**Kick-off: vertical take-off survey drone**

A rental firm hires survey aircraft to mapping crews and wants a fixed-wing drone that takes off and lands vertically, because its customers seldom have a runway. The units change hands every week, travel in vans and get knocked. We plan to build 120 a year.

What it must do:
- Fly 200 km of survey lines on one sortie with the standard 1 kg mapping camera.
- Carry up to 3 kg of payload.
- Weigh no more than 25 kg at take-off with 3 kg of payload and full energy stores.
- Hover for 3 minutes in total per sortie. Total lift thrust must be at least 1.5 times the take-off weight.
- Take 3.8 g in flight and a 1 m/s touchdown, both at 25 kg, without lasting damage.
- Span no more than 4 m. Packed, no piece may exceed 2.0 x 1.2 x 0.6 m.
- Two people must have it ready to fly in 15 minutes, using hand keys.
- The hirer's technician must be able to change propellers, lift motors and their electronics, actuators and landing gear on site.
- Work in light rain and dust, from -10 to 40 °C.
- Allow the crew to make every propeller safe from outside, without opening a hatch.
- If there is liquid fuel, keep it in a compartment of its own, away from wiring and batteries.

The camera is fixed. Its body is 78 x 92 x 72 mm, on four M4 points at 60 x 106 mm, with a 60 mm lens reaching 40 mm below its base. It looks straight down and needs 12 V, 1 A.

Our own shop and regular suppliers cover composites, machining, castings, plastics moulding and forming, sheet metal, woodwork, printing, tube work, heat treatment, finishing, wiring and circuit boards. Motors, engines, batteries and radios can be bought.

# The design

Positions are in mm: x from the centreline, y aft from the middle of the lift rotors, z above ground.

**1. Petrol for distance, batteries for lift**

At 25 kg (245 N), with drag taken as a tenth of weight, 200 km costs 24.5 N x 200 km = 4.9 MJ. Through a motor and propeller at 55% that is 2.5 kWh, or about 14 kg of batteries at 180 Wh/kg. An all-electric aircraft can't meet the mass limit.

A 35 cc two-stroke needs about 1.2 kW at 26 m/s, generator included. At 0.75 kg/kWh it burns 0.9 kg/h, so 200 km takes 2.1 hours and 1.9 kg. The 3 litre tank holds 2.25 kg.

**2. Separate lift rotors, with nothing that tilts**

Tilting rotors would save motors, but would put pivots and their drives under full thrust in every transition, on aircraft that strangers handle. I use four fixed rotors and one pusher. The rotors are dead weight in cruise.

The rotors stand on a 900 mm square. Their 457 mm discs leave 443 mm between them for the 249 mm wing chord and the 240 mm pod. A 610 mm rotor would need a quarter less hover power, but at the pusher's plane its disc would reach in to x 190, where the pusher sweeps out to x 236. With 457 mm the discs pass about 35 mm apart.

Each rotor hovers at 61 N, which needs 760 W ideally and about 1.3 kW in practice. The four draw 120 A at 44.4 V. Two 5 Ah packs therefore last 5 minutes. Full thrust is 105 N each. The motor's peak is 3.3 kW at the shaft, about 86 A through a 100 A controller.

**3. Two booms that carry rotors and tail**

One boom a side, at x 450, holds two rotors and half the tail. An inverted V joins the boom ends and needs only two moving surfaces. A central tail boom would run through the pusher's disc.

A 22.2 mm square aluminium tube does the work inside each boom. A rear rotor bends it with 105 N x 388 mm = 41 N m. At the drilled section, of about 585 mm³, that is 70 MPa. The 58 mm shell only fairs it.

**4. A wing that comes apart where bending has halved**

A one-piece wing won't fit the van. A joint in the middle would see 329 N m at 3.8 g, while one at x 500 sees 163 N m. So a 1,000 mm centre wing stays on the pod, and each outer wing slides 190 mm into its spar. One M5 screw locks it.

The spars are 6061-T6 square tubes that nest: 25.4, 22.2, 19.05 and 15.9 mm. The worst place is the 2 mm gap at x 309 between the inner doubler and the joiner: 225 N m / 1,019 mm³ = 221 MPa, before subtracting the weight of wing and booms. Yield is about 276 MPa.

The 0.73 m² wing stalls near 21 m/s at a lift coefficient of 1.3, so 26 m/s is a sensible cruise.

**5. Skins that survive the van**

Carbon or glass laminates would be lighter. But each aircraft has 27 skins, which makes 3,240 hand lay-ups a year, and thin laminates crack when knocked. I choose vacuum-formed polycarbonate, 0.8 to 1.4 mm thick, backed in the wing by foam. The price is mass.

**6. Fuel walled off, weight balanced about the spar**

Batteries sit in the nose and the engine at the rear. The tank is close to the centre of gravity, so 2.25 kg of fuel moves the balance by only about 5 mm. The tank bay is closed by a frame, the wing deck and a firewall faced with 0.3 mm stainless steel. No electric lead enters it; leads pass above the deck. The 30 ml bubble trap hangs in this bay too, from the lid over the tank; behind the firewall it would hold petrol beside the engine's leads. Only the last 45 mm or so of the feed hose run there, in a fire sleeve.

The engine hangs on four rubber mounts. A 104 x 30 mm belly scoop feeds it, and two baffles send the air past the fins and silencer.

**7. Legs that spring**

About a quarter of the mass lands on the nose leg: 6 kg at 1 m/s is 3 J. At 650 N that needs 9 mm of travel. A 12.7 mm bar of 7075-T6 gives 7 mm and its rubber pad the rest. The load acts 129 mm from the socket's mouth: 84 N m / 201 mm³ = 416 MPa, against a yield near 500 MPa. With 3 kg of payload the balance lies further forward and the leg takes about 6.9 kg, or 3.4 J: some 700 N and 450 MPa. The rear legs are one bent tube of 42CrMo4.

**8. Controls and wiring that unplug**

At 40 m/s an aileron needs about 980 Pa x 0.6 m x (34 mm)² x 0.3 = 0.2 N m. Its 20 mm horn and the servo's 15 mm arm turn that into 0.15 N m, against the servo's 1.6 N m. Steel pins in plastic bushes carry each surface.

Power reaches the booms through blind-mate connectors under the centre wing. The aileron and tail leads have hand plugs. A shorting plug in the port side of the nose opens both lift power switches when pulled. A toggle to starboard cuts the ignition. Both lie ahead of the front discs, over 200 mm from the nearest blade tip. Beside the payload bay it would be 120 mm, with the hand next to the blades.

**Making, at 120 a year**
- Skins: polycarbonate, formed in female moulds, then routed. Pod and booms split on a vertical plane, so each half leaves its mould freely.
- Frames, decks and thin ribs: laser-cut birch plywood; tabs locate the frames and decks on each other. The 18 mm pieces are routed.
- Wing cores: foam of 30 kg/m³, routed from both sides, with inside corners of about 5 mm.
- Spars: stock tube, sawn, and drilled in jigs where screws pass.
- Fairings, tail fittings and servo frames: printed PA12, with no tool to pay off.
- Motor mounts, bow clamps and strut socket: milled 6061. Posts are sawn and tapped, wing bushes turned.
- Tank: rotationally moulded HDPE.
- Rear bow: bent and drilled soft, then hardened and tempered.
- Motors, engine, controllers, servos, packs, radios and connectors: bought.

**Assembly**
1. Slot the pod's frames and decks together around the tank, power switches and nose leg.
2. Fit engine, silencer and baffles from the rear.
3. Bond on the pod halves, then add scoop, rear legs, electronics and camera.
4. Thread ribs onto the wing spars, then bond cores and skins.
5. Build each boom on its spar, close the shells, then fit motors and controllers.
6. Screw the centre wing to the pod and the booms to the wing.
7. Plug in outer wings and tail, fit the batteries, and fit propellers last.

**Service**

Propellers come off with one nut. Lift motors unscrew through windows under the booms. Controllers lift out under two-screw covers, and the wing and tail servos come away with their covers. The throttle servo sits ahead of the engine, which has to come out first. The nose leg is held by one cross bolt, reached through the battery floor once the packs and their foam pads are off, and the rear bow by four screws. The tank is closed in for life; only its stopper and hoses are reached, through a lid under the wing. The bubble trap comes out with that lid, on slack hoses.

**Check against the brief**
- Take-off mass, 25 kg: **missed**. My budget was 19.7 kg with camera and no fuel. The parts add up to an estimated 21.6 kg, so 3 kg of payload and a full tank make 25.85 kg. The 10 litres of wing core weigh 0.3 kg; dense foam would add 0.7 kg. A 4 litre tank would add 0.75 kg of fuel, and 3 litres still hold 2.25 kg for the 1.9 kg that 200 km burns. At least another 0.85 kg has to come out of skins and frames; where they can spare it is to be worked out.
- Range, 200 km: not shown yet. By estimate the tank covers the straight lines, at about 23.9 kg with the camera; fuel for turns and climb is to be worked out, and the range flown before the tank's mould is ordered, as 3 litres leave only 0.35 kg for climb, turns and reserve.
- Payload, 3 kg: to be tested on the camera's rubber mounts. Within 25 kg it leaves only 1.4 kg of fuel, and it moves the balance about 20 mm forward.
- Camera fit and supply: met. Its mounts stand at 60 x 106 mm, the 60 mm lens looks down through openings of 68 and 76 mm, and a 12 V, 1 A rail feeds it.
- Hover, 3 minutes: met by calculation, 3.8 minutes on 80% of the charge at 25.85 kg; to be tested, also with the packs at -10 °C, where they give less.
- Thrust, 1.5 times weight: met by calculation, 1.71 at 25 kg and 1.66 at 25.85 kg, but not surely at 40 °C, where air 8% thinner leaves about 1.52 at the same rotor speed; the margin is thin, so it is to be measured on a test stand. The front pair carries over half the weight, so its own reserve falls to about 1.45 at 25.85 kg.
- Flight load, 3.8 g: met in the spars by calculation, 0.8 of yield at the worst section; the bonded joints are to be load-tested.
- Touchdown, 1 m/s: not shown. The nose bar comes to 0.83 of yield with the camera, but about 0.9 with 3 kg of payload, and the pad's travel is a guess. A thicker pad is to be worked out; then the bar, its plywood keels and the rear bow need a drop test.
- Span, 4 m: met, 3.5 m.
- Packed size, 2.0 x 1.2 x 0.6 m: met. The largest piece is 1.73 x 1.0 x 0.49 m, with propellers parked fore and aft and the pusher level.
- Ready in 15 minutes: four screws and four plugs join wings and tail, then come two hatch screws and two battery plugs; to be timed.
- On-site repair: to be tried; the throttle servo is the slow one, because of the engine.
- Rain, dust and temperature: to be tested. Polycarbonate crazes in petrol, so its paint must stay sound.
- Outside shut-off: met. Both controls lie in the nose, ahead of the front discs, so that a hand comes in from ahead and not beside a blade; the price is longer leads, which pass the satellite receiver and its compass, so both are to be checked with the engine running.
- Separate fuel bay: met for the tank and the bubble trap; only the carburettor and the sleeved end of the feed hose share the engine bay with its leads.
- 120 a year: the processes suit it.

One more weak spot: the camera's mounts resonate at 38 Hz, close to the engine's 33 Hz idle. Mounts of about 5 N/mm instead of 14 would bring that down to 23 Hz; they aren't in the model yet, and their sag under 3 kg has to be worked out before release.

**Too heavy by 0.85 kg**

The model that follows has skins and frames that are not yet lightened. No aircraft goes out on hire until the take-off mass is down to 25 kg.

design.py (build123d, millimetres) builds the pieces and their assembly, and ends with product, the parts list, where each made piece names the folder of its shop programs. Its other words: bodies: what moves as one, the first standing still; joins: how the copies of a body hold; joints: a tree, each at 0 in the pose drawn; loops: pins that close a linkage; cables: drawn only; order: each copy with the way it comes from, and how far; show: about six seconds of the product at work; yearly: how many are made in a year; spec: the ratings, loads, sizes and flows of such a product; drives: what moves each axis; tools: tool points with their payload; balances: it walks, flies, swims or balances. Part 1 of 5:

FILE: design.py
"""Twin-boom lift-plus-cruise VTOL drone. x runs to the port tip, y aft, z up; the origin lies on the ground under the middle of the four rotors."""

import math
from bisect import bisect
from functools import cache

from build123d import *


BOND = 0.15  # epoxy line
SEAM = 0.4  # gap round covers
PLY, THICK_PLY, BLOCK_PLY = 4, 6, 18
SHELL = 1.3  # wall of the printed fairings

# Pod: y, half width, belly, crest, fullness of the section
POD = [(-801, 0, 205, 205, 2), (-791, 27, 180, 232, 2), (-762, 51, 158, 261, 2.1), (-700, 76, 141, 296, 2.2), (-600, 99, 131, 341, 2.3), (-500, 112, 128, 374, 2.4),
       (-400, 118, 128, 400, 2.5), (-250, 120, 130, 429, 2.8), (-120, 120, 132, 441, 3.2), (50, 119, 134, 441, 3.2), (160, 113, 138, 431, 3.1), (270, 96, 150, 410, 2.8)]
POD_WALL, PAD_BOND, POD_END = 1.4, 0.2, 235
HATCH_Z, HATCH_KNEE, HATCH_RISE, HATCH_BEND = 335, -280, 39, 130  # the hatch's edge runs level, then bends up at this angle
POCKET_Y, POCKET_Z, POCKET_L, POCKET_H, POCKET_FLOOR = -720, 212, 80, 36, 43  # in the nose, ahead of the front rotors' discs
DUCT_NOSE, DUCT_MOUTH, DUCT_Z, DUCT_H, DUCT_DEPTH, DUCT_WALL = -195, -122, 290, 36, 14, 2.2
CHIN_Y, CHIN_Z = 193, 212  # cooling and exhaust outlet under the engine
SCOOP_W, SCOOP_H, SCOOP_MOUTH, SCOOP_END, SCOOP_LAP, COOLING_INLET = 104, 30, 116, 188, 8, (134, 180)  # ram air for the engine
STRIP_H, STRIP_T = 6, 1.2  # joining strips inside the seams: plywood battens in the pod, sheet in the booms
POD_STRIPS = {"Chin strip": (-775, -648, -1), "Brow strip": (-775, -635, 1), "Bay strip": (-228, -112, -1), "Tank bay strip": (-100, 116, -1)}  # from, to, on the crest or the belly
FILLER_Y, FILLER_Z, DRAIN, DRAIN_D, VENT, VENT_D = 8, 288, (18, -94), 5, (72, 111), 8  # the tank bay fills, drains and breathes through the skin
NEEDLE_Y, NEEDLE_Z, PLUG_HOLE = 162, 368, 9.5  # a key reaches the mixture needle and the throttle clevis through plugged holes
FAIRING = [(85, 0, 425, 425, 2), (97, 16, 403, 447, 2), (135, 33, 385, 456, 2.3), (190, 42, 380, 452, 2.8), (240, 43, 375, 445, 3.2), (277, 40, 372, 438, 3.4)]

# Wing, in the frame of its chord plane
WING_Y, WING_Z, INCIDENCE = -45, 436, 2
ROOT_CHORD, TAPER, ROOT_NOSE, NOSE_SWEEP = 290, 0.092, -81, 0.019
WING_FOIL = (0.15, 0.03)  # thickness and camber
SKIN, LOWER_SKIN, EDGE = 1.0, 1.1, 0.8  # skins as formed from 1.2 sheet: upper and tail, lower; half the thickness of a trailing edge
SKIN_BOND, RIB_BOND = 0.18, 0.3  # a rib seats behind the nose and at the tail; elsewhere adhesive takes up the skin's uneven inside
CENTRE_X, TIP_X = 500, 1600
TIP = [(1600, -50.6, 142.8, 0, 0), (1645, -49, 138, 1, 4), (1685, -42, 125, 7, 12), (1714, -26, 104, 17, 22), (1737, 3, 73, 31, 31), (1752, 48, 28, 48, 38)]  # x, nose, chord, rise, cant
WING = Pos(0, WING_Y, WING_Z) * Rot(-INCIDENCE, 0, 0)

# Booms and rotors
BOOM_X, BOOM_Z, BOOM_R, BOOM_WALL = 450, 395, 29, 1.0
BOOM_NOSE, NOSE_L, BOOM_END = -590, 105, 930
CONE = [(495, 29, 395), (600, 25.5, 399.5), (750, 19.5, 407), (930, 13.5, 416), (1040, 10.5, 424.5), (1130, 4, 431.5)]  # y, radius, height
ROTOR_Y, HUB_Z, LIFT_R = 450, 470, 228.5
NOTCH_L, NOTCH_Z = 70, 402
PYLON = [(-160, 0, 412, 412, 2), (-150, 10, 402, 422, 2), (-130, 18, 396, 431, 2.2), (-100, 24, 394, 443, 2.6), (-20, 26, 394, 448, 3), (80, 24, 394, 444, 3), (130, 18, 398, 432, 2.4), (170, 7, 404, 417, 2)]
PUSHER_Y, PUSHER_Z, PUSHER_R, PUSHER_ANGLE = 290, 376, 254, 29

# Tail
TAIL_CHORD, TAIL_FOIL = 135, (0.13, 0)
TAIL_Y, TAIL_Z, TAIL_SLOPE, TAIL_SWEEP = 972, 424, 43, 9  # where the leading edge meets the boom
TAIL_RUN, PANEL_FROM, PANEL_L, TOP_HALF = 414, 46, 340, 122

# Legs, for a hard landing at 1 m/s and 25 kg
NOSE_FOOT_Y, NOSE_FOOT_Z, FOOT_R, FOOT_PAD_H, STRUT_RAKE = -590, 22, 23, 10, 47
STRUT_D, STRUT_L, STRUT_GRIP = 12.7, 202, 26  # a solid spring bar; how far it sits in its socket
SOCKET_FROM, SOCKET_TO, SOCKET_W, SOCKET_SCREWS = -482, -424, 22, (-475, -430)
KEEL_X, KEEL_TAB_Z = (SOCKET_W + THICK_PLY) / 2, 154  # a keel on each side of the socket
BOW, BOW_Y, BOW_Z, BOW_RAKE = (15.875, 1.1), 205, 184, 22
BOW_FLAT, BOW_SHOULDER, BOW_ARM, BOW_KNEE, BOW_R = 170, 35, 172, 50, 70
CAP_D, CAP_L = 19, 16
CLAMP_X, CLAMP_W, CLAMP_H, CLAMP_PITCH, CLAMP_GAP, CLAMP_PIN = 45, 19.05, 40, 27, 0.6, 4

# Pod frames and decks: each frame by its rear face
NOSE_FRAME_Y, BAY_FRAME_Y, TANK_FRAME_Y, FIREWALL_Y, GEAR_FRAME_Y = -590, -385, -104, 126, 192
FLOOR_Z, DECK_Z, SEAT_Z, FRAME_TOP, FIREWALL_TOP = 180, 266, 394, 418, 423  # upper faces; the seat is level with the boom spars
SHIELD_T, SHEET_T, SADDLE_SEAL = 0.3, 0.76, (132, 6, 5)
SHIELD_Y = FIREWALL_Y + SHIELD_T
BAFFLE_FROM, BAFFLE_PLAY, BAFFLE_SCREWS, GEAR_FRAME_TOP = 209, 4, ((16, 217), (96, 283), (70, 388)), 404
TANK_WINDOW, TANK_WINDOW_Y = (56, 100), -4
TAB_W, FRONT_TABS, REAR_TABS, SLOT_PLAY, RIB_GAP = 20, 25, 55, 0.2, 0.1
BRACE_X, BRACE_Z, BRACE_H = 68, 208, 50
SILL_W, SILL_FRONT, HATCH_FRAME_END = 14, -576, -336
LATCH_X, LATCH_Y, FAIRING_SCREW_X, FAIRING_SCREW_Y = 20, -178, 14, 210
FAIRING_SKIRT, FAIRING_SEAT = 402, 5
SWITCH_Y, BUSHING_Y, BUSHING_D, POCKET_PANEL = 23, -18, 16, 2  # from the pocket's middle

# Equipment
PACK, PACK_X, PACK_Y, PACK_PLUG, PACK_PLUG_Y, PACK_POLE = (66, 170, 58), 35.5, -487, (36, 17, 34), 47, 9
PAD_T = 2
PACK_Z = FLOOR_Z + PAD_T
BACKUP, BACKUP_Y = (104, 34, 20), -612
PACK_STRAPS, TANK_STRAPS, STRAP_W, STRAP_T = (-545, -413), (-42, 58), 20, 1.5
TANK, TANK_Y, TANK_R, TANK_WALL, NECK_D, NECK_H, NECK_BORE = (160, 190, 115), 8, 22, 2.5, 44, 14, 22
CAMERA, CAMERA_Y, CAMERA_SCREWS, LENS_D = (78, 92, 72), -305, (60, 106), 60
CAMERA_PLATE, CAMERA_PLATE_SCREWS, CAMERA_WINDOW, CAMERA_OPENING_L, CAMERA_OPENING_Z, COVER_FOOT = (116, 130), (102, 108), (86, 134), 138, 142, 3  # the camera comes out through the belly
TRAY, TRAY_T, DAMPERS, DAMPER_H, STANDOFF_H, LID_H, LID_FOOT = (128, 50), 1.52, (114, 34), 10, 8, 6, 2
AUTOPILOT, AUTOPILOT_Y, POWER_BOARD, POWER_BOARD_Y, BOARD_T, BOARD_EDGE, SPACER_H = (95, 45), -357, (156, 88), -283, 1.6, 4.5, 6
AUTOPILOT_PLUGS = {"navigation": (-22, -16.5), "airspeed": (22, -16.5), "radio": (-29, 16.5), "power board": (0, 16.5), "receiver": (29, 16.5)}
POWER_PLUGS = {"supply": (-63, -37), "generator": (-52, -37), "ignition switch": (-39, -38), "ignition": (-27, -38), "autopilot": (-12, -37), "backup": (12, -37), "main switch": (25, -38), "current sensor": (38, -39),
               "throttle": (-9, -12), "camera": (68, -12), "starboard": (-9, 21), "port": (68, 21)}
CAMERA_LEAD, FEED_X, FEED_Z = (58, -230), 62, 404
BUS_Y, BUS_X, BUS_PITCH, BAR, BUS_BASE_H, BUS_WALL, BUS_LID, BUS_LID_SCREWS = -170, 42, 15, (76, 22, 3.04), 13, (7, 14), (166, 48), (-7, 7)
POWER_SWITCH, POWER_SWITCH_X, POWER_SWITCH_Z, REGULATOR, REGULATOR_Z, EAR, EAR_T = (36, 50, 20), 66, 337, (50, 44, 20), 352, 5, 3  # on the front of the tank frame
PITOT_Y, PITOT_Z, PITOT_BOSS, PITOT_PORTS, NAVIGATION_Y = -640, 117, 10, (-2.4, 2.4), -680
ENGINE_LUGS, ENGINE_LUG_T, ISOLATOR_D, ISOLATOR_H, CRANKCASE_D = (70, 60), 6, 20, 15, 48
THROTTLE_X, THROTTLE_Y, THROTTLE_Z, THROTTLE_TRAVEL = 22, 147, 372, 75
CYLINDER_Y, EXHAUST_X, EXHAUST_Z, SILENCER, TRAP_PITCH = 203, -27, 305, (44, 52, 78), 42
FINS, FIN, FIN_PITCH, FIN_TOP = 15, (54, 60, 1.5), 4.3, 332
GENERATOR_D, GENERATOR_Y = 54, 244
GROMMET_HOLE, FIREWALL_GROMMETS = 10, {"feed": (0, 325), "spark": (-9, 406), "sensor": (9, 406), "throttle": (-62, 406), "generator": (62, 406)}

# Wing structure, for 3.8 g at 25 kg
SPAR, JOINER, TIP_SPAR, OUTER_SPAR, TUBE = (25.4, 1.4), (22.225, 1.5), (19.05, 1.4), (15.875, 0.9), (9.525, 0.7)
SPAR_Z, REAR_Y, REAR_Z = 441.4, 36, 438.8
JOINER_FROM, JOINER_TO, TIP_SPAR_FROM, TIP_SPAR_TO, OUTER_SPAR_FROM, OUTER_SPAR_TO = 310, 900, 800, 1260, 1190, 1505
DOUBLER_X, LOCK_X, PLUG_L = JOINER_FROM - 2, 400, 32
POD_RIB_X, DOWEL_TUBE_END, LAST_RIB_X, ROOT_GAP = 50, 754, 1500, 0.3
CORE_GAP, CORE_BACK, CABLE_WAY, LEAD_WAY = 0.2, 19.5, 26, 10  # foam cores: to the ribs, ahead of the hinge line, and the widths of their grooves
POD_BOLTS, BOOM_BOLTS = (-88, 52), (-78, 62)
POST_FLATS, POST_H, POST_LOCK, BUSH_D, BUSH_H, BUSH_FLANGE, BUSH_LIP = 12.7, 26, (20, 28, 1.52), 10, 20, 13, 2
ENGINE_Y = SHIELD_Y + ISOLATOR_H + POST_H
LINK_Y, LINK_FLANGE, LINK_BODY, LINK_W, LINK_PITCH, LINK_T = 2, 54, 38, 17, 46, 3  # blind-mate power and signal connector
LINK_PLUG_H, LINK_NOSE, LINK_PIN, LINK_POLE, LINK_LEAD_Z = 16, 12, 7, 11, 431
LEAD_Y, LEAD_Z, LEAD_D, LEAD_L, LEAD_HOLE = 9, 439, 9, 12, 12  # servo connector at the wing root
SPIGOT_L = 10

# Boom structure
BOOM_SPAR_END, FORMERS = 492, (-487, -413, -200, 200, 413, 487)
MOUNT_W, MOUNT_H, MOUNT_WEB, MOUNT_POCKET, MOUNT_SCREWS, MOTOR_PCD = 53.6, 10, 4, 50, 27, 44
CONTROLLER, CONTROLLER_Y, CONTROLLER_PITCH, CONTROLLER_LUG, CONTROLLER_PLUG, CONTROLLER_PLUG_Y = (28, 70, 15), 352, 80, 2, (28, 9, 8), 25
OPENING_L, OPENING_Z, PILLAR_D, PILLAR_FOOT = 94, 412, 8.6, 2.5  # a controller lifts out under its cover
SLOTS, SLOT_Y, SLOT_PITCH, SLOT_W, SLOT_Z = 5, 365, 9, 3.4, 421
SADDLE_FROM, SADDLE_TO, SADDLE_Z, WINDOW_L, WINDOW_Z, KEY_WINDOW_L, KEY_WINDOW_Z = -94, 78, 418, 66, 375, 11, 368
BOOM_STRIP_W, BOOM_STRIP_R, SHORT_STRIP, LONG_STRIP, CONE_JOINER = 20, BOOM_R - BOOM_WALL - RIB_BOND, 100, 205, (545, 690, 840)
BOOM_STRIP_ANGLE = math.degrees(BOOM_STRIP_W / (BOOM_STRIP_R - STRIP_T / 2))
TAIL_TUBE, TAIL_TUBE_FROM, TAIL_TUBE_KNEE, TAIL_TUBE_RISE, TAIL_TUBE_R = (19.05, 1.5), 410, 508, 4.5, 150
TAIL_DOUBLER, TAIL_DOUBLER_L, WEDGE_LEG = (15.875, 2.4), 90, 5  # inside and round the tail tube's root
COLLAR_L, TAIL_PLUG_IN, TAIL_PLUG_OUT, TAIL_LOCK, TAIL_LOCK_HOLE = 40, 60, 40, 20, 5
SPIGOT_BORE, SPIGOT_HOLLOW = 5, 50  # narrow under the lock screw, wide toward the tail
SLEEVE, SLEEVE_L, SLEEVE_HOLE = (7.938, 1.2), JOINER[0] - JOINER[1], 8.2  # keeps a screw from crushing the spar
MOTOR_D, MOTOR_H, PROP_HUB = 63, 44, 13

# Control surfaces and servos
AILERON_X, AILERON_L, FLAP_CHORD, FLAP_R, FLAP_SKIN, HINGE_Z = 1000, 597.5, 34, 5.7, 0.8, 2.8
AILERON_TRAVEL, TAIL_TRAVEL = 20, 25
SHROUD, HORN_RIB_L, END_RIB_L, HORN_X, HORN_R, ARM_R, ROD_L = 7, 29, 3, 26, 20, 15, 58
PIVOT_D, PIVOT_L, PIVOT_IN, PIVOT_BUSH_D, PIVOT_BUSH_L, END_PLAY = 3, 20, 11, 4.5, 9, 1
COVER_X, COVER_Y, COVER_T, COVER_Z, COVER_INSET, FRAME_W = (-9, 44), (-17, 32), 2, -7, 4, 5
SERVO_X, SERVO_Y, SERVO_T, SERVO_LUGS = (4, 39), (-7.5, 22.5), 10, ((21, -11), (21, 26))
SERVO_PLUG, SERVO_PLUG_Y, SERVO_PLUG_Z = (8, 3, 11), 16, 3
TAIL_SPAR_Y = 15


# ---------------------------------------------------------------- faired shapes

def sin(degrees):
    return math.sin(math.radians(degrees))


def cos(degrees):
    return math.cos(math.radians(degrees))


def tan(degrees):
    return math.tan(math.radians(degrees))


def spline_through(xs, ys, x):
    """The natural cubic spline through the points, at x."""
    h = [b - a for a, b in zip(xs, xs[1:])]
    lead, rest = [0], [0]
    for k in range(1, len(h)):
        pivot = 2 * (h[k - 1] + h[k]) - h[k - 1] * lead[-1]
        rest.append((6 * ((ys[k + 1] - ys[k]) / h[k] - (ys[k] - ys[k - 1]) / h[k - 1]) - h[k - 1] * rest[-1]) / pivot)
        lead.append(h[k] / pivot)
    bend = [0] * len(xs)
    for k in range(len(h) - 1, 0, -1):
        bend[k] = rest[k] - lead[k] * bend[k + 1]
    k = min(max(bisect(xs, x), 1), len(h)) - 1
    a, b = (xs[k + 1] - x) / h[k], (x - xs[k]) / h[k]
    return a * ys[k] + b * ys[k + 1] + ((a**3 - a) * bend[k] + (b**3 - b) * bend[k + 1]) * h[k] ** 2 / 6


def faired(rows, y):
    """Half width, belly, crest and fullness at y; the nose comes out round."""
    run = [math.sqrt(row[0] - rows[0][0]) for row in rows]
    return [spline_through(run, [row[k] for row in rows], math.sqrt(y - rows[0][0])) for k in range(1, 5)]


def station(rows, y, wall):
    """The section at y, moved inward by wall square to the surface."""
    half, low, high, full = faired(rows, y)
    rate = [(b - a) / 0.02 for a, b in zip(faired(rows, y - 0.01), faired(rows, y + 0.01))]
    back = wall * rate[0] / math.hypot(1, rate[0])
    diagonal = 2 ** (0.5 - 1 / full)  # keeps the wall even round a full section's corners
    full += wall * (diagonal - 1) * full**2 * math.hypot(1 / half, 2 / (high - low)) / (math.sqrt(2) * diagonal * math.log(2))
    return (y + back, half - wall * math.hypot(1, rate[0]) + back * rate[0], low + wall * math.hypot(1, rate[1]) + back * rate[1],
            high - wall * math.hypot(1, rate[2]) + back * rate[2], full)


def pod_station(y, wall):
    return station(POD, 2 * y - station(POD, y, wall)[0], wall)


def pod_side(y, z, wall=0):
    """The pod's half width at that place."""
    _, half, low, high, full = pod_station(y, wall)
    return half * max(1 - abs((2 * z - low - high) / (high - low)) ** full, 0) ** (1 / full)


def pod_top(x, y, wall=0, side=1):
    """The height of the pod's back there; with side -1, of its belly."""
    _, half, low, high, full = pod_station(y, wall)
    return (low + high) / 2 + side * (high - low) / 2 * (1 - abs(x / half) ** full) ** (1 / full)


def flank(y, half, low, high, full, count=24):
    """Points of the port side of a section, from the crest to the belly."""
    turns = [k * math.pi / count for k in range(count + 1)]
    reach = [(abs(math.sin(t)) ** full + abs(math.cos(t)) ** full) ** (-1 / full) for t in turns]
    return [Vector(round(half * r * math.sin(t), 9), y, (low + high) / 2 + (high - low) / 2 * r * math.cos(t)) for t, r in zip(turns, reach)]


def hull(rows, wall=0, past=None, count=32):
    """A smooth body along y. With past: only its port half, carried on that far beyond the middle plane."""
    wires, length = [], rows[-1][0] - rows[0][0]
    first = math.sqrt(0.1 / length) if len(rows) > 9 or not wall else 0.2
    for k in range(count + 1):
        row = station(rows, rows[0][0] + length * (first + (1 - first) * k / count) ** 2, wall)
        side, pace = flank(*row), row[1] * math.pi / 24
        if past:
            curve = Edge.make_spline(side, [(pace, 0, 0), (-pace, 0, 0)], parameters=list(range(25)), scale=False)
            wires.append(Wire([curve, *Wire.make_polygon([side[-1], side[-1] - (past, 0, 0), side[0] - (past, 0, 0), side[0]], close=False).edges()]))
        else:
            around = side[::-2] + [Vector(-p.X, p.Y, p.Z) for p in side[2:-1:2]]
            wires.append(Wire([Edge.make_spline(around, periodic=True, parameters=list(range(25)))]))
    return Solid.make_loft(wires)


@cache
def pod_half(wall, past=6):
    return hull(POD, wall, past)


def foil(chord, shape, side, inset=0):
    """One side of a four-digit aerofoil, nose to tail, moved in by inset; an inner line ends where it meets the bond line."""
    outer = []
    for k in range(25):
        s = (1 - math.cos(k * math.pi / 30)) / (1 - math.cos(0.8 * math.pi))
        half = 5 * shape[0] * (0.2969 * s**0.5 - 0.126 * s - 0.3516 * s**2 + 0.2843 * s**3 - 0.1036 * s**4)
        mean = shape[1] * (s * (0.8 - s) / 0.16 if s < 0.4 else (1 - s) * (s + 0.2) / 0.36)
        outer.append((s * chord, (mean + side * half) * chord + side * s * EDGE))
    points = []
    for k, (y, z) in enumerate(outer):
        a, b = outer[max(k - 1, 0)], outer[min(k + 1, 24)]
        along = Vector(b[0] - a[0], b[1] - a[1]).normalized() if k else Vector(0, side)
        points.append((y + side * inset * along.Y, z - side * inset * along.X))
    points[0] = (points[0][0], side * BOND / 2)
    if side * points[-1][1] < BOND / 2:
        while side * points[-2][1] < BOND:
            points.pop()
        (y0, z0), (y1, z1) = points[-2:]
        points[-1] = (y0 + (y1 - y0) * (z0 - side * BOND / 2) / (z0 - z1), side * BOND / 2)
    return points


def foil_height(chord, shape, side, y, inset=0):
    points = foil(chord, shape, side, inset)[2:]
    return spline_through([p[0] for p in points], [p[1] for p in points], y)


def foil_curve(points):
    return Edge.make_spline([Vector(0, *p) for p in points], parameters=list(range(len(points))))


def foil_wire(chord, shape, inset=0, drop=0):
    """A whole section across x, its nose at the origin; drop leaves off that many points at the tail."""
    upper, lower = (foil(chord, shape, side, inset)[: 25 - drop] for side in (1, -1))
    curve = foil_curve(upper[:0:-1] + [(upper[0][0], 0)] + lower[1:])
    return Wire([curve, Edge.make_line(curve @ 1, curve @ 0)])


def wing_wall(side):
    return SKIN if side > 0 else LOWER_SKIN


def skin_wire(chord, shape, side, wall):
    """The section of one skin, with a bond land at the nose and at the tail."""
    outer, inner = foil_curve(foil(chord, shape, side)), foil_curve(foil(chord, shape, side, wall))
    heel = Vector(0, chord, side * BOND / 2)
    return Wire([outer, Edge.make_line(outer @ 1, heel), Edge.make_line(heel, inner @ 1), inner, Edge.make_line(inner @ 0, outer @ 0)])


def chord_at(x):
    return ROOT_CHORD - TAPER * abs(x)


def nose_at(x):
    return ROOT_NOSE + NOSE_SWEEP * abs(x)


def wing_loft(stations, section):
    """A ruled body through section(chord) at each x, in the wing's frame."""
    return Solid.make_loft([section(chord_at(x)).moved(Pos(x, nose_at(x), 0)) for x in stations], True)


def wing_solid(stations, inset=0, drop=0):
    return wing_loft(stations, lambda chord: foil_wire(chord, WING_FOIL, inset, drop))


def tip_loft(rows, section):
    return Solid.make_loft([section(chord).moved(Pos(x, nose, rise) * Rot(0, -cant, 0)) for x, nose, chord, rise, cant in rows])


def cone_loft(start, end, wall=0):
    """The boom's rising tail cone between two stations."""
    ys = [start + (end - start) * k / 8 for k in range(9)]
    at = lambda y, k: spline_through([row[0] for row in CONE], [row[k] for row in CONE], y)
    return Solid.make_loft([Wire.make_circle(at(y, 1) - wall, Plane((0, y, at(y, 2)), x_dir=(-1, 0, 0), z_dir=(0, 1, 0))) for y in ys])


def boom_body(wall, end):
    """Ogive nose, barrel and tail cone, about the plane x = 0."""
    radius, shoulder = BOOM_R - wall, BOOM_NOSE + NOSE_L
    with BuildPart() as boom:
        with BuildSketch(Plane.XY.offset(BOOM_Z)):
            with BuildLine():
                Bezier((0, BOOM_NOSE + wall), (-0.5 * radius, BOOM_NOSE + wall), (-radius, shoulder - 0.5 * NOSE_L), (-radius, shoulder))
                Polyline((-radius, shoulder), (-radius, CONE[0][0]), (0, CONE[0][0]), (0, BOOM_NOSE + wall))
            make_face()
        revolve(axis=Axis((0, 0, BOOM_Z), (0, 1, 0)))
        add(cone_loft(CONE[0][0], end, wall))
    return boom.part


TAIL_ROOT = Pos(-BOOM_X, TAIL_Y, TAIL_Z) * Rot(0, -TAIL_SLOPE, 0)  # starboard: x runs up the slope
PANEL = TAIL_ROOT * Rot(0, 0, TAIL_SWEEP) * Pos(PANEL_FROM, 0, 0)
TAIL_KNEE = (TAIL_ROOT * Rot(0, 0, TAIL_SWEEP) * Pos(TAIL_RUN, 0, 0)).position
TAIL_TOP = Pos(0, TAIL_KNEE.Y, TAIL_KNEE.Z)
BOOM_SPAR_Z = SEAT_Z - JOINER[0] / 2


def on_tail_tube(y):
    """A place on the rising part of the tail tube, z pointing aft along it."""
    return Pos(0, y, BOOM_SPAR_Z + (y - TAIL_TUBE_KNEE) * tan(TAIL_TUBE_RISE)) * Rot(TAIL_TUBE_RISE - 90, 0, 0)


def corner_loft(section):
    """From the starboard panel's upper end round the knee to the flat top."""
    knee = Pos(TAIL_KNEE)
    places = [PANEL * Pos(PANEL_L + BOND, 0, 0), knee * Rot(0, -TAIL_SLOPE, 0) * Pos(-13, -2.5, 0) * Rot(0, 0, TAIL_SWEEP / 2), knee * Rot(0, -TAIL_SLOPE / 2, 0) * Pos(0, -0.5, -2.5),
              knee * Pos(14, 0, 0), TAIL_TOP * Pos(-TOP_HALF - BOND, 0, 0)]
    return Solid.make_loft([section.moved(place) for place in places])


def fin_loft(section):
    """From inside the starboard tail cone to the panel's lower end."""
    root = Pos(-BOOM_X, 0, 0) * on_tail_tube(TAIL_Y) * Rot(90, 0, 0) * Rot(0, -TAIL_SLOPE, 0)
    return Solid.make_loft([section.moved(root), section.moved(PANEL * Pos(-BOND, 0, 0))], True)


def propeller(radius, pitch, width, hand, bore, hub_d, hub_h):
    """Two twisted blades along x that pull toward +z; hand 1 turns anticlockwise seen from there."""
    sections = []
    for share, chord, thick in ((0.03, 0.42, 0.42), (0.12, 0.6, 0.26), (0.24, 0.92, 0.14), (0.38, 1, 0.11), (0.55, 0.9, 0.1), (0.72, 0.73, 0.09), (0.88, 0.52, 0.09), (0.96, 0.37, 0.09), (1, 0.16, 0.1)):
        twist = min(math.degrees(math.atan(pitch / (2 * math.pi * share * radius))), 14 + 100 * share)
        place = Pos(share * radius, 0, 0) * Rot(hand * twist, 0, 0)
        outline = [(hand * (0.4 - y) * chord * width, z * chord * width) for y, z in ((1, 0.01), (0.7, 0.6 * thick), (0.3, 0.75 * thick), (0.07, 0.45 * thick), (0, 0.05 * thick), (0.07, -0.25 * thick), (0.3, -0.25 * thick), (0.7, -0.1 * thick), (1, -0.01))]
        curve = foil_curve(outline)
        sections.append(Wire([curve, Edge.make_line(curve @ 1, curve @ 0)]).moved(place))
    blade = Solid.make_loft(sections)
    with BuildPart() as prop:
        Cylinder(hub_d / 2, hub_h)
        with PolarLocations(0, 2):
            add(blade)
        Hole(bore / 2)
    return prop.part


def rod(d, start, end):
    """A cylinder along z."""
    return Solid.make_cylinder(d / 2, end - start, Plane.XY.offset(start))


def block(x, y, z):
    """A box between the limits given for each axis."""
    return Solid.make_box(x[1] - x[0], y[1] - y[0], z[1] - z[0], Plane((x[0], y[0], z[0])))


def aimed(at, way):
    return Location(Plane(at, z_dir=way))


def corners(size, middle=(0, 0)):
    return [(middle[0] + i * size[0] / 2, middle[1] + j * size[1] / 2) for j in (-1, 1) for i in (-1, 1)]


def sided(place, side, even="x"):
    """The place itself, or with side -1 its image across the aircraft's middle plane; even: the piece's own axis across which it is symmetric or mirrored."""
    if side > 0:
        return place
    across = lambda v: Vector(-v.X, v.Y, v.Z)
    image = Location(Plane(across(place.position), x_dir=-across(place.x_axis.direction), z_dir=across(place.z_axis.direction)))
    return image * {"x": Pos(), "y": Rot(0, 0, 180), "z": Rot(0, 180, 0)}[even]


def mirrored(part):
    with BuildPart() as other:
        add(part)
        mirror(about=Plane.YZ, mode=Mode.REPLACE)
    return other.part


# ---------------------------------------------------------------- pod

WING_FLAT = Pos(WING_Y, WING_Z) * Rot(0, 0, -INCIDENCE)  # the wing's frame in a side view
STRUT_PLACE = Pos(0, NOSE_FOOT_Y, NOSE_FOOT_Z) * Rot(-STRUT_RAKE, 0, 0)
STRUT_BOLT = STRUT_L - STRUT_GRIP / 2
BOW_PLACE = Pos(0, BOW_Y, BOW_Z) * Rot(90 - BOW_RAKE, 0, 0)
BOW_END = ((BOW_Z - CAP_D / 2) / cos(BOW_RAKE) - BOW_ARM * sin(BOW_SHOULDER) - BOW_R * (1 - cos(BOW_SHOULDER + BOW_KNEE))) / sin(BOW_SHOULDER + BOW_KNEE)
BOW_PINS = [Pos(side * CLAMP_X, 0, 0) * Rot(BOW_RAKE, 0, 0) for side in (1, -1)]
CLAMP_T = BOW_Y - GEAR_FRAME_Y - CLAMP_GAP / 2
CLAMP_BOLTS = corners((2 * CLAMP_X, CLAMP_PITCH), (0, BOW_Z))
ENGINE_BOLTS = corners(ENGINE_LUGS, (0, PUSHER_Z))
THROTTLE_SERVO_Y = SHIELD_Y - COVER_Z
THROTTLE_LEAN = math.degrees(math.asin((THROTTLE_Y - THROTTLE_SERVO_Y) / ROD_L))
THROTTLE_SERVO = Location(Plane((THROTTLE_X, THROTTLE_SERVO_Y, THROTTLE_Z - ROD_L * cos(THROTTLE_LEAN)), x_dir=(1, 0, 0), z_dir=(0, 1, 0)))
COVER_SIZE, COVER_MIDDLE = (COVER_X[1] - COVER_X[0], COVER_Y[1] - COVER_Y[0]), (sum(COVER_X) / 2, sum(COVER_Y) / 2)
COVER_SCREWS = corners([size - 2 * COVER_INSET for size in COVER_SIZE], COVER_MIDDLE)

FIREWALL_PILOTS = [((p := (THROTTLE_SERVO * Pos(at)).position).X, p.Z) for at in COVER_SCREWS]
LINK_SCREWS = (LINK_Y - LINK_PITCH / 2, LINK_Y + LINK_PITCH / 2)
BUS_HOLES = [BUS_PITCH * (k - 2) for k in range(5)]  # from the middle outward: the power board, the two packs, the two booms
BAR_SCREWS = ((-1.5 * BUS_PITCH, 7), (1.5 * BUS_PITCH, -7))
WALL_BOXES = [(0, REGULATOR_Z, REGULATOR), *[(side * POWER_SWITCH_X, POWER_SWITCH_Z, POWER_SWITCH) for side in (1, -1)]]
WALL_SCREWS = [(x + side * (size[0] / 2 + EAR), z) for x, z, size in WALL_BOXES for side in (1, -1)]
NUT_BARREL, BUS_NUT = {4: 5.5, 5: 6.5}, (10, 5.2)  # the nut is ISO 4032 M6
PILOT = {2.2: 1.7, 2.9: 2.3}


def on_pod_top(x, y, wall=0, side=1):
    """A place on the pod's back, z square to the skin; with side -1, on its belly."""
    height = lambda dx, dy: pod_top(x + dx, y + dy, 0, side)
    normal = side * Vector(height(-0.5, 0) - height(0.5, 0), height(0, -0.5) - height(0, 0.5), 1).normalized()
    return aimed(Vector(x, y, height(0, 0)) - normal * wall, normal)


def on_pod_side(y, z):
    """A place on the pod's port side, z square to the skin."""
    return aimed((pod_side(y, z), y, z), (1, pod_side(y - 0.5, z) - pod_side(y + 0.5, z), pod_side(y, z - 0.5) - pod_side(y, z + 0.5)))


def top_patch(start, end, half, wall, depth, side=1):
    """A block whose top follows the pod's back; with side -1, whose underside follows its belly."""
    wires = []
    for y in (start + (end - start) * k / 4 for k in range(5)):
        top = [Vector(half * k / 4, y, pod_top(half * k / 4, y, wall, side)) for k in range(-4, 5)]
        low = top[4].Z - side * depth
        wires.append(Wire([Edge.make_spline(top), *Wire.make_polygon([top[-1], (half, y, low), (-half, y, low), top[0]], close=False).edges()]))
    return Solid.make_loft(wires)


def skin_layer(start, end, half, wall, thick, side):
    """A layer that follows the pod's back or belly, from wall inward."""
    wires = []
    for y in (start + (end - start) * k / 8 for k in range(9)):
        outer, inner = ([Vector(half * k / 6, y, pod_top(half * k / 6, y, inset, side)) for k in range(-6, 7)] for inset in (wall, wall + thick))
        wires.append(Wire([Edge.make_spline(outer), Edge.make_line(outer[-1], inner[-1]), Edge.make_spline(inner), Edge.make_line(inner[0], outer[0])]))
    return Solid.make_loft(wires)


def side_patch(ys, zs, wall, depth):
    """A layer that follows the pod's port side."""
    wires = []
    for y in (ys[0] + (ys[1] - ys[0]) * k / 4 for k in range(5)):
        outer = [Vector(pod_side(y, z, wall), y, z) for z in (zs[0] + (zs[1] - zs[0]) * k / 6 for k in range(7))]
        inner = [p - (depth, 0, 0) for p in outer]
        wires.append(Wire([Edge.make_spline(outer), Edge.make_line(outer[-1], inner[-1]), Edge.make_spline(inner), Edge.make_line(inner[0], outer[0])]))
    return Solid.make_loft(wires)


def hatch_outline(grow):
    """The hatch from the side: x is the aircraft's y, y its z."""
    knee = Vector(HATCH_KNEE + grow * tan(HATCH_RISE / 2), HATCH_Z - grow)
    front, top = Vector(POD[3][0], knee.Y), knee + Vector(cos(HATCH_RISE), sin(HATCH_RISE)) * 210
    with BuildSketch() as side:
        with BuildLine():
            FilletPolyline(front, knee, top, radius=HATCH_BEND + grow)
            Polyline(top, (front.X, top.Y), front)
        make_face()
    return side.sketch.face()


def saddle_outline(x):
    """The wing's underside at x and all above it, from the side."""
    under = [(WING_FLAT * Pos(nose_at(x) + y, z)).position for y, z in foil(chord_at(x), WING_FOIL, -1, -SEAM)]
    heel = under[-1] + (10, 0)
    with BuildSketch() as side:
        with BuildLine():
            Spline(under)
            FilletPolyline(under[-1], heel, heel + (0, 50), radius=8.5)
            Polyline(heel + (0, 50), (under[0].X, heel.Y + 50), under[0])
        make_face()
    return side.sketch.face()


def duct_outline(grow=0, past=0):
    """A submerged air inlet: narrow at the nose, flaring to its mouth."""
    length = DUCT_MOUTH - DUCT_NOSE
    edge = [(DUCT_NOSE - grow, 3 + grow), (DUCT_NOSE + 0.4 * length, 7 + grow), (DUCT_NOSE + 0.72 * length, 0.4 * DUCT_H + grow), (DUCT_MOUTH - 4, DUCT_H / 2 + grow)]
    with BuildSketch() as side:
        with BuildLine():
            for way in (1, -1):
                Spline([(y, DUCT_Z + way * half) for y, half in edge], tangents=[(1, way * 0.08), (1, 0)])
            Line((edge[0][0], DUCT_Z - edge[0][1]), (edge[0][0], DUCT_Z + edge[0][1]))
            FilletPolyline([(y, DUCT_Z + way * edge[-1][1]) for y, way in ((edge[-1][0], 1), (DUCT_MOUTH + past, 1), (DUCT_MOUTH + past, -1), (edge[-1][0], -1))], radius=2)
        make_face()
    return side.sketch.face()


def rounded_box(ys, zs, radius):
    with BuildSketch() as side:
        with Locations((sum(ys) / 2, sum(zs) / 2)):
            RectangleRounded(ys[1] - ys[0], zs[1] - zs[0], radius)
    return side.sketch.face()


def pocket_outline(grow=0):
    return rounded_box((POCKET_Y - POCKET_L / 2 - grow, POCKET_Y + POCKET_L / 2 + grow), (POCKET_Z - POCKET_H / 2 - grow, POCKET_Z + POCKET_H / 2 + grow), 4 + grow)


def camera_opening(gap=0):
    return rounded_box((CAMERA_Y - CAMERA_OPENING_L / 2 + gap, CAMERA_Y + CAMERA_OPENING_L / 2 - gap), (100, CAMERA_OPENING_Z - gap), 8.5 - gap)


def pod_openings():
    """What the router cuts from a pod half, from the side."""
    return {"hatch opening": hatch_outline(SEAM / 2), "wing saddle": saddle_outline(0), "cooling outlet": rounded_box((CHIN_Y, POD_END + 30), (100, CHIN_Z), 12), "camera opening": camera_opening(),
            "cooling inlet": rounded_box(COOLING_INLET, (100, faired(POD, COOLING_INLET[0])[1] + 5), 8.5), "side pocket": pocket_outline(), "air inlet": duct_outline()}


def pod_holes(hand=1):
    """Place, diameter and half the length of each hole in a half, as drawn on the port side; hand -1 adds the starboard half's filler."""
    belly = lambda y: faired(POD, y)[1]
    return [(on_pod_top(FAIRING_SCREW_X, FAIRING_SCREW_Y), 4.5, 4), (Pos(0, PITOT_Y, belly(PITOT_Y)) * Rot(180, 0, 0), 7, 5),
            (STRUT_PLACE * Pos(0, 0, (belly(SOCKET_FROM) - NOSE_FOOT_Z) / cos(STRUT_RAKE)) * Rot(180, 0, 0), 14, 12), (on_pod_side(NEEDLE_Y, NEEDLE_Z), PLUG_HOLE, 4),
            (on_pod_top(*DRAIN, side=-1), DRAIN_D, 4), (on_pod_top(*VENT, side=-1), VENT_D, 4), *[(on_pod_side(FILLER_Y, FILLER_Z), BUSHING_D + 0.5, 4)] * (hand < 0)]


def cut_across(outlines):
    """Takes side-view outlines out of the piece being built."""
    for outline in outlines:
        add(Solid.extrude(outline.moved(Location(Plane.YZ.offset(-150))), (300, 0, 0)), mode=Mode.SUBTRACT)


@cache
def pod_blank():
    with BuildPart() as shell:
        add(pod_half(0))
        add(block((BOND / 2, 200), (-900, POD_END), (0, 500)), mode=Mode.INTERSECT)
        add(pod_half(POD_WALL), mode=Mode.SUBTRACT)
    return shell.part


@cache
def make_port_pod_half():
    with BuildPart() as shell:
        add(pod_blank())
        cut_across(pod_openings().values())
        for place, d, reach in pod_holes():
            with Locations(place):
                Hole(d / 2, reach)
    return shell.part


def make_starboard_pod_half():
    place, d, reach = pod_holes(-1)[-1]
    with BuildPart() as shell:
        add(mirrored(make_port_pod_half()))
        with Locations(sided(place, -1)):
            Hole(d / 2, reach)
    return shell.part


def strip_place(name):
    start, _, side = POD_STRIPS[name]
    return Pos(0, start, pod_top(BLOCK_PLY / 2, start, POD_WALL + RIB_GAP, side)) * Location(Plane.YZ)


def pod_strip(name):  # a batten that laps each half by 9; x runs aft from its front end
    start, end, side = POD_STRIPS[name]
    outer, inner = ([(y - start, pod_top(BLOCK_PLY / 2, y, POD_WALL + inset, side) - strip_place(name).position.Z) for y in (start + (end - start) * k / 8 for k in range(9))] for inset in (RIB_GAP, RIB_GAP + STRIP_H))
    with BuildPart() as strip:
        with BuildSketch():
            with BuildLine():
                for edge in (outer, inner):
                    Spline(edge)
                for k in (0, -1):
                    Line(outer[k], inner[k])
            make_face()
        extrude(amount=BLOCK_PLY / 2, both=True)
    return strip.part


def make_chin_strip():
    return pod_strip("Chin strip")


def make_brow_strip():
    return pod_strip("Brow strip")


def make_bay_strip():
    return pod_strip("Bay strip")


def make_tank_bay_strip():
    return pod_strip("Tank bay strip")


def scoop_body(wall):
    """Level behind the mouth, then swept up into the belly."""
    floor, top = faired(POD, SCOOP_MOUTH)[1] - SCOOP_H + wall, faired(POD, SCOOP_END)[1] + 20 + wall
    with BuildPart() as body:
        with BuildSketch(Plane.YZ):
            with BuildLine():
                FilletPolyline((SCOOP_MOUTH - wall, floor), (SCOOP_END - wall, floor), (SCOOP_END - wall, top), radius=SCOOP_H - 2 - wall)
                Polyline((SCOOP_END - wall, top), (SCOOP_MOUTH - wall, top), (SCOOP_MOUTH - wall, floor))
            make_face()
        extrude(amount=SCOOP_W / 2 - wall, both=True)
        fillet([edge for edge in body.edges() if abs(edge.center().X) > 1 and edge.center().Y > SCOOP_MOUTH + 1 and edge.center().Z < top - 1], 10 - wall)
    return body.part


def make_cooling_scoop():  # feeds the room between the firewall and the baffles
    half = SCOOP_W / 2 + SCOOP_LAP
    with BuildPart() as flange:
        add(skin_layer(SCOOP_MOUTH - SCOOP_LAP, CHIN_Y - 1, half, -PAD_BOND - SHELL, SHELL, -1))
        add(scoop_body(SHELL / 2), mode=Mode.SUBTRACT)
    with BuildPart() as scoop:
        add(scoop_body(0))
        add(scoop_body(SHELL + 0.2), mode=Mode.SUBTRACT)
        add(top_patch(SCOOP_MOUTH - SCOOP_LAP, CHIN_Y, half, -PAD_BOND - SHELL / 2, 40, -1), mode=Mode.SUBTRACT)
        add(flange.part)
    return scoop.part


def make_camera_cover():  # flush with the belly; its four screws hold the camera plate too
    top, half = FLOOR_Z - 2 * PLY, CAMERA_OPENING_L / 2 + 6
    with BuildPart() as pillars:
        with Locations(*corners(CAMERA_PLATE_SCREWS, (0, CAMERA_Y))):
            add(rod(11.4, 120, top))
        add(top_patch(CAMERA_Y - half, CAMERA_Y + half, half, POD_WALL / 2, 60, -1), mode=Mode.INTERSECT)
    with BuildPart() as cover:
        add(skin_layer(CAMERA_Y - half, CAMERA_Y + half, half, 0, POD_WALL, -1))
        add(Solid.extrude(camera_opening(SEAM).moved(Location(Plane.YZ.offset(-150))), (300, 0, 0)), mode=Mode.INTERSECT)
        add(pillars.part)
        with Locations((0, CAMERA_Y)):
            add(rod(LENS_D + 16, 120, top), mode=Mode.SUBTRACT)
        with Locations(*corners(CAMERA_PLATE_SCREWS, (0, CAMERA_Y))):
            add(rod(8.4, 120, top - COVER_FOOT), mode=Mode.SUBTRACT)
            add(rod(4.5, 120, top), mode=Mode.SUBTRACT)
    return cover.part


def hatch_body(wall):
    """The pod's back over the length of the hatch."""
    wires = []
    for k in range(15):
        side = flank(*pod_station(POD[3][0] + 40 + 40 * k, wall))[:14]
        curve = Edge.make_spline([Vector(-p.X, p.Y, p.Z) for p in side[:0:-1]] + side, parameters=list(range(27)))
        wires.append(Wire([curve, Edge.make_line(curve @ 1, curve @ 0)]))
    return Solid.make_loft(wires)


def make_hatch():
    with BuildPart() as hatch:
        add(hatch_body(0))
        add(Solid.extrude(hatch_outline(-SEAM / 2).moved(Location(Plane.YZ.offset(-150))), (300, 0, 0)), mode=Mode.INTERSECT)
        add(hatch_body(POD_WALL), mode=Mode.SUBTRACT)
        with Locations([on_pod_top(side * LATCH_X, LATCH_Y) for side in (1, -1)]):
            Hole(4.5 / 2, 4)
    return hatch.part


def waterline(z, end):
    """The inside of the port skin at height z, from where it closes at the front to y = end."""
    wall, front, rear = POD_WALL + RIB_GAP, POD[3][0], POD[6][0]
    for _ in range(30):
        front, rear = ((front + rear) / 2, rear) if pod_top(0, (front + rear) / 2, wall) < z else (front, (front + rear) / 2)
    return [(0, rear)] + [(pod_side(y, z, wall), y) for y in (rear + (end - rear) * (k / 16) ** 2.4 for k in range(1, 17))]


def rim_plate(z, end, opening_from, opening_to):
    """A flat ring inside the skin, along the hatch's edge."""
    edge = waterline(z, end)
    inside = [(pod_side(y, z, POD_WALL) - SILL_W, y) for y in (opening_from + (min(opening_to, end) - opening_from) * k / 8 for k in range(9))]
    with BuildPart() as ring:
        with BuildSketch():
            with BuildLine():
                Spline([(-x, y) for x, y in edge[:0:-1]] + edge)
                Line(edge[-1], (-edge[-1][0], end))
            make_face()
            with BuildLine():
                for side in (1, -1):
                    Spline([(side * x, y) for x, y in inside])
                for x, y in (inside[0], inside[-1]):
                    Line((-x, y), (x, y))
            make_face(mode=Mode.SUBTRACT)
        extrude(amount=PLY / 2, both=True)
    return ring.part


def make_hatch_sill():
    return rim_plate(HATCH_Z, TANK_FRAME_Y - PLY, SILL_FRONT, 0)


def make_hatch_frame():
    return rim_plate(HATCH_Z + PLY, HATCH_FRAME_END, SILL_FRONT + 26, HATCH_FRAME_END - SILL_W)


def make_hatch_tongue():  # hooks under the front of the sill
    with BuildPart() as tongue:
        with BuildSketch(Plane.YZ):
            Polygon((PLY + 0.3, 0), (-8, -PLY - 8.3), (-3.5, -PLY - 8.3), (4.8, -PLY), (24, -PLY), (24, 0), align=None)
        extrude(amount=15, both=True)
    return tongue.part


def insert_block(start, end, half, places):
    with BuildPart() as pad:
        add(top_patch(start, end, half, POD_WALL + PAD_BOND, 10))
        with Locations(places):
            Hole(5 / 2, 7.5)
    return pad.part


def make_latch_bracket():  # carries the hatch screws
    return insert_block(LATCH_Y - 9, WING_Y + ROOT_NOSE - 3, LATCH_X + 8, [on_pod_top(side * LATCH_X, LATCH_Y, POD_WALL + PAD_BOND) for side in (1, -1)])


def make_fairing_block():
    return insert_block(FAIRING_SCREW_Y - 12, FAIRING_SCREW_Y + 12, FAIRING_SCREW_X + 10, [on_pod_top(side * FAIRING_SCREW_X, FAIRING_SCREW_Y, POD_WALL + PAD_BOND) for side in (1, -1)])


def make_rear_fairing():
    places = [on_pod_top(side * FAIRING_SCREW_X, FAIRING_SCREW_Y) for side in (1, -1)]
    with BuildPart() as posts:
        with Locations(places):
            add(rod(12, -3, 40))
        add(hull(FAIRING, SHELL / 2, count=12), mode=Mode.INTERSECT)
    with BuildPart() as fairing:
        add(hull(FAIRING, count=12))
        add(hull(FAIRING, SHELL, count=12) & block((-60, 60), (0, FAIRING[-1][0] - SHELL), (0, 500)), mode=Mode.SUBTRACT)
        add(posts.part)
        add(block((-60, 60), (0, 300), (300, FAIRING_SKIRT)), mode=Mode.SUBTRACT)
        add(top_patch(80, POD_END + SEAM, 55, -BOND, 70), mode=Mode.SUBTRACT)
        add(wing_solid([-60, 0, 60], -SEAM).moved(WING), mode=Mode.SUBTRACT)
        with Locations(places):
            add(rod(4.5, -5, 40), mode=Mode.SUBTRACT)
            add(rod(8.5, FAIRING_SEAT, 40), mode=Mode.SUBTRACT)
    return fairing.part


@cache
def side_pocket():
    """A recessed switch panel, on the port side."""
    ys, zs = (POCKET_Y - POCKET_L / 2 - 7, POCKET_Y + POCKET_L / 2 + 7), (POCKET_Z - POCKET_H / 2 - 7, POCKET_Z + POCKET_H / 2 + 7)
    floor = Plane.YZ.offset(POCKET_FLOOR)
    with BuildPart() as pocket:
        extrude(floor.offset(-POCKET_PANEL) * pocket_outline(1.5), 40, dir=(1, 0, 0))
        add(side_patch(ys, zs, POD_WALL + 1, 40), mode=Mode.INTERSECT)
        add(side_patch(ys, zs, POD_WALL + BOND, 2))
        extrude(floor * pocket_outline(), 40, dir=(1, 0, 0), mode=Mode.SUBTRACT)
        with BuildSketch(floor):
            with Locations((POCKET_Y + SWITCH_Y, POCKET_Z)):
                Circle(6.2 / 2)
        extrude(amount=-POCKET_PANEL, mode=Mode.SUBTRACT)
    return pocket.part


def make_port_side_pocket():
    with BuildPart() as pocket:
        add(side_pocket())
        with BuildSketch(Plane.YZ.offset(POCKET_FLOOR)):
            with Locations((POCKET_Y + BUSHING_Y, POCKET_Z)):
                Circle(BUSHING_D / 2 + 0.2)  # for the arming socket
        extrude(amount=-POCKET_PANEL, mode=Mode.SUBTRACT)
    return pocket.part


def make_starboard_side_pocket():
    return mirrored(side_pocket())


@cache
def make_port_air_duct():
    ys, zs = (DUCT_NOSE - 7, DUCT_MOUTH + 8), (DUCT_Z - DUCT_H / 2 - 7, DUCT_Z + DUCT_H / 2 + 7)
    ramp = Plane((pod_side(DUCT_NOSE, DUCT_Z, POD_WALL) - 1, DUCT_NOSE, 0), z_dir=(DUCT_MOUTH - DUCT_NOSE, DUCT_DEPTH, 0))
    with BuildPart() as way:
        extrude(Plane.YZ.offset(80) * duct_outline(past=20), 50, dir=(1, 0, 0))
        split(bisect_by=ramp)
    with BuildPart() as duct:
        extrude(Plane.YZ.offset(80) * duct_outline(DUCT_WALL, 6), 50, dir=(1, 0, 0))
        split(bisect_by=ramp.offset(-DUCT_WALL))
        add(side_patch(ys, zs, POD_WALL + 1, 40), mode=Mode.INTERSECT)
        add(side_patch(ys, zs, POD_WALL + BOND, 1.6))
        add(way.part, mode=Mode.SUBTRACT)
    return duct.part


def make_starboard_air_duct():
    return mirrored(make_port_air_duct())


def frame_outline(rear, thick, top):
    """The skin's inside at a frame, up to top; x across, y up."""
    a, b = (pod_station(y, POD_WALL + RIB_GAP) for y in (rear - thick, rear))
    side = [(p.X, p.Z) for p in flank(0, min(a[1], b[1]), max(a[2], b[2]), min(a[3], b[3]), min(a[4], b[4]))]
    with BuildSketch() as outline:
        with BuildLine():
            Spline(side + [(-x, z) for x, z in side[-2:0:-1]], periodic=True)
        make_face()
        Rectangle(300, top, align=(Align.CENTER, Align.MIN), mode=Mode.INTERSECT)
    return outline.sketch


def tab_slots(*rows):
    """Mortises in the sketch being drawn: (x of the tabs, upper face of their plate, its thickness)."""
    for x, top, thick in rows:
        with Locations((-x, top - thick / 2), (x, top - thick / 2)):
            Rectangle(TAB_W + SLOT_PLAY, thick + SLOT_PLAY, mode=Mode.SUBTRACT)


def windows(*rows):
    """Lightening holes in the sketch being drawn: (x, y, width, height, corner radius), on both sides unless x is 0."""
    for x, y, width, height, radius in rows:
        with Locations(*dict.fromkeys(((-x, y), (x, y)))):
            RectangleRounded(width, height, radius, mode=Mode.SUBTRACT)


def round_holes(places, d):
    with Locations(*places):
        Circle(d / 2, mode=Mode.SUBTRACT)


def brace_slots():
    with Locations((-BRACE_X, BRACE_Z), (BRACE_X, BRACE_Z)):
        Rectangle(THICK_PLY + SLOT_PLAY, TAB_W + SLOT_PLAY, mode=Mode.SUBTRACT)


def keel_slots():
    with Locations((-KEEL_X, KEEL_TAB_Z), (KEEL_X, KEEL_TAB_Z)):
        Rectangle(THICK_PLY + SLOT_PLAY, TAB_W + SLOT_PLAY, mode=Mode.SUBTRACT)

def make_nose_frame():
    with BuildPart() as frame:
        with BuildSketch():
            add(frame_outline(NOSE_FRAME_Y, PLY, HATCH_Z - PLY))
            tab_slots((FRONT_TABS, FLOOR_Z, THICK_PLY), (REAR_TABS, FLOOR_Z, PLY))
            keel_slots()
            windows((0, 252, 136, 116, 50))
        extrude(amount=PLY / 2, both=True)
    return frame.part


def make_bay_frame():
    with BuildPart() as frame:
        with BuildSketch():
            add(frame_outline(BAY_FRAME_Y, PLY, HATCH_Z - PLY))
            tab_slots((FRONT_TABS, FLOOR_Z, PLY), (REAR_TABS, FLOOR_Z, THICK_PLY), (FRONT_TABS, DECK_Z, PLY))
            keel_slots()
            windows((0, 221, 180, 56, 20), (42, 156, 30, 16, 7), (0, 325, 160, 90, 15))
        extrude(amount=PLY / 2, both=True)
    return frame.part


def make_tank_frame():  # closes the tank bay; leads pass only above the wing deck
    with BuildPart() as frame:
        with BuildSketch():
            add(frame_outline(TANK_FRAME_Y, PLY, FRAME_TOP))
            tab_slots((FRONT_TABS, FLOOR_Z, PLY), (REAR_TABS, FLOOR_Z, PLY), (REAR_TABS, DECK_Z, PLY), (FRONT_TABS, SEAT_Z, THICK_PLY))
            windows((FEED_X + 8, FEED_Z, 30, 14, 6), (0, FEED_Z, 30, 12, 5))
            round_holes(WALL_SCREWS, PILOT[2.9])
        extrude(amount=PLY / 2, both=True)
    return frame.part


def make_firewall():  # closed but for its grommets
    with BuildPart() as frame:
        with BuildSketch():
            add(frame_outline(FIREWALL_Y, THICK_PLY, FIREWALL_TOP))
            tab_slots((REAR_TABS, FLOOR_Z + SLOT_PLAY / 2, PLY + SLOT_PLAY), (REAR_TABS, SEAT_Z, THICK_PLY))
            brace_slots()
            round_holes(FIREWALL_GROMMETS.values(), GROMMET_HOLE)
            round_holes(ENGINE_BOLTS, NUT_BARREL[5] + 0.1)
            round_holes(FIREWALL_PILOTS, PILOT[2.2])
        extrude(amount=THICK_PLY / 2, both=True)
    return frame.part


def make_fire_shield():  # stainless face of the firewall
    with BuildPart() as shield:
        with BuildSketch():
            add(frame_outline(SHIELD_Y, THICK_PLY, FIREWALL_TOP))
            brace_slots()
            round_holes(FIREWALL_GROMMETS.values(), GROMMET_HOLE)
            round_holes(ENGINE_BOLTS, 5.5)
            round_holes(FIREWALL_PILOTS, 2.6)
        extrude(amount=SHIELD_T / 2, both=True)
    return shield.part


def make_gear_frame():
    with BuildPart() as frame:
        with BuildSketch():
            add(frame_outline(GEAR_FRAME_Y, THICK_PLY, GEAR_FRAME_TOP))
            brace_slots()
            windows((0, 283, 176, 114, 20), (0, 370, 120, 120, 20))  # the engine passes through
            round_holes(CLAMP_BOLTS, NUT_BARREL[5] + 0.1)
            round_holes([(side * x, z) for side in (1, -1) for x, z in BAFFLE_SCREWS], PILOT[2.2])
        extrude(amount=THICK_PLY / 2, both=True)
    return frame.part


def baffle(side):
    """Half of the wall across the engine bay, which leaves the air no way out but between the cylinder's fins and round the silencer."""
    fins = (FINS - 1) * FIN_PITCH
    with BuildPart() as sheet:
        with BuildSketch():
            add(frame_outline(GEAR_FRAME_Y + 4, 4, 500))
            with Locations((side * (100 + SEAM), BAFFLE_FROM + 150)):
                Rectangle(200, 300, mode=Mode.INTERSECT)
            windows((0, FIN_TOP - fins / 2, FIN[0] + 2 * BAFFLE_PLAY, fins + 2 * BAFFLE_PLAY, 3), (0, PUSHER_Z - 30, 42, 40, 3), (0, 255, 24, 46, 6))  # fins, barrel, spark lead
            round_holes([(0, PUSHER_Z)], CRANKCASE_D + 2 * BAFFLE_PLAY)
            round_holes([(0, PUSHER_Z + 30), (30, PUSHER_Z)], 12)  # for the sensor's and the generator's leads
            if side < 0:
                with Locations((EXHAUST_X - SILENCER[0] / 2, EXHAUST_Z + 16 - SILENCER[2] / 2)):
                    RectangleRounded(SILENCER[0] + 2 * BAFFLE_PLAY, SILENCER[2] + 2 * BAFFLE_PLAY, 3, mode=Mode.SUBTRACT)
            round_holes([(side * x, z) for x, z in BAFFLE_SCREWS], 2.6)
        extrude(amount=SHEET_T / 2, both=True)
    return sheet.part


def make_port_baffle():
    return baffle(1)


def make_starboard_baffle():
    return baffle(-1)


def make_gear_brace():
    length = GEAR_FRAME_Y - THICK_PLY - SHIELD_Y
    with BuildPart() as brace:
        with BuildSketch():
            Rectangle(length, BRACE_H)
            Rectangle(length + 2 * THICK_PLY, TAB_W)
            Circle(12, mode=Mode.SUBTRACT)
        extrude(amount=THICK_PLY / 2, both=True)
    return brace.part


def deck_outline(front, rear, half, rear_thick=PLY):
    """A plate between two frames, given by their rear faces, with two tenons into each."""
    with BuildSketch() as plate:
        with Locations((0, (front + rear - rear_thick) / 2)):
            Rectangle(2 * half, rear - rear_thick - front)
        for x, y, length in ((FRONT_TABS, front - PLY / 2, PLY), (REAR_TABS, rear - rear_thick / 2, rear_thick)):
            with Locations((-x, y), (x, y)):
                Rectangle(TAB_W, length)
    return plate.sketch


def strap_notches(half, ys):
    with Locations(*[(side * (half + 10), y) for side in (1, -1) for y in ys]):
        Rectangle(20, STRAP_W + 2, mode=Mode.SUBTRACT)


def make_nose_shelf():
    rear = NOSE_FRAME_Y - PLY
    with BuildPart() as shelf:
        with BuildSketch():
            Polygon((-68, rear), (-30, NAVIGATION_Y - 28), (30, NAVIGATION_Y - 28), (68, rear), align=None)
            with Locations((-REAR_TABS, rear + PLY / 2), (REAR_TABS, rear + PLY / 2)):
                Rectangle(TAB_W, PLY)
            round_holes([(0, PITOT_Y)], PITOT_BOSS + 0.2)
            strap_notches(BACKUP[0] / 2, [BACKUP_Y])
        extrude(amount=PLY / 2, both=True)
    return shelf.part


def make_battery_floor():
    with BuildPart() as floor:
        with BuildSketch():
            add(deck_outline(NOSE_FRAME_Y, BAY_FRAME_Y, 76))
            strap_notches(PACK_X + PACK[0] / 2, PACK_STRAPS)
            windows(*[(0, y, 2 * PACK_X - PACK[0], STRAP_W + 2, 0.5) for y in PACK_STRAPS])
            windows((41, PACK_Y + 8, 34, 90, 12))
        extrude(amount=THICK_PLY / 2, both=True)
        with Locations([(0, y, THICK_PLY / 2) for y in SOCKET_SCREWS]):
            CounterSinkHole(4.5 / 2, 9 / 2, counter_sink_angle=90)
    return floor.part
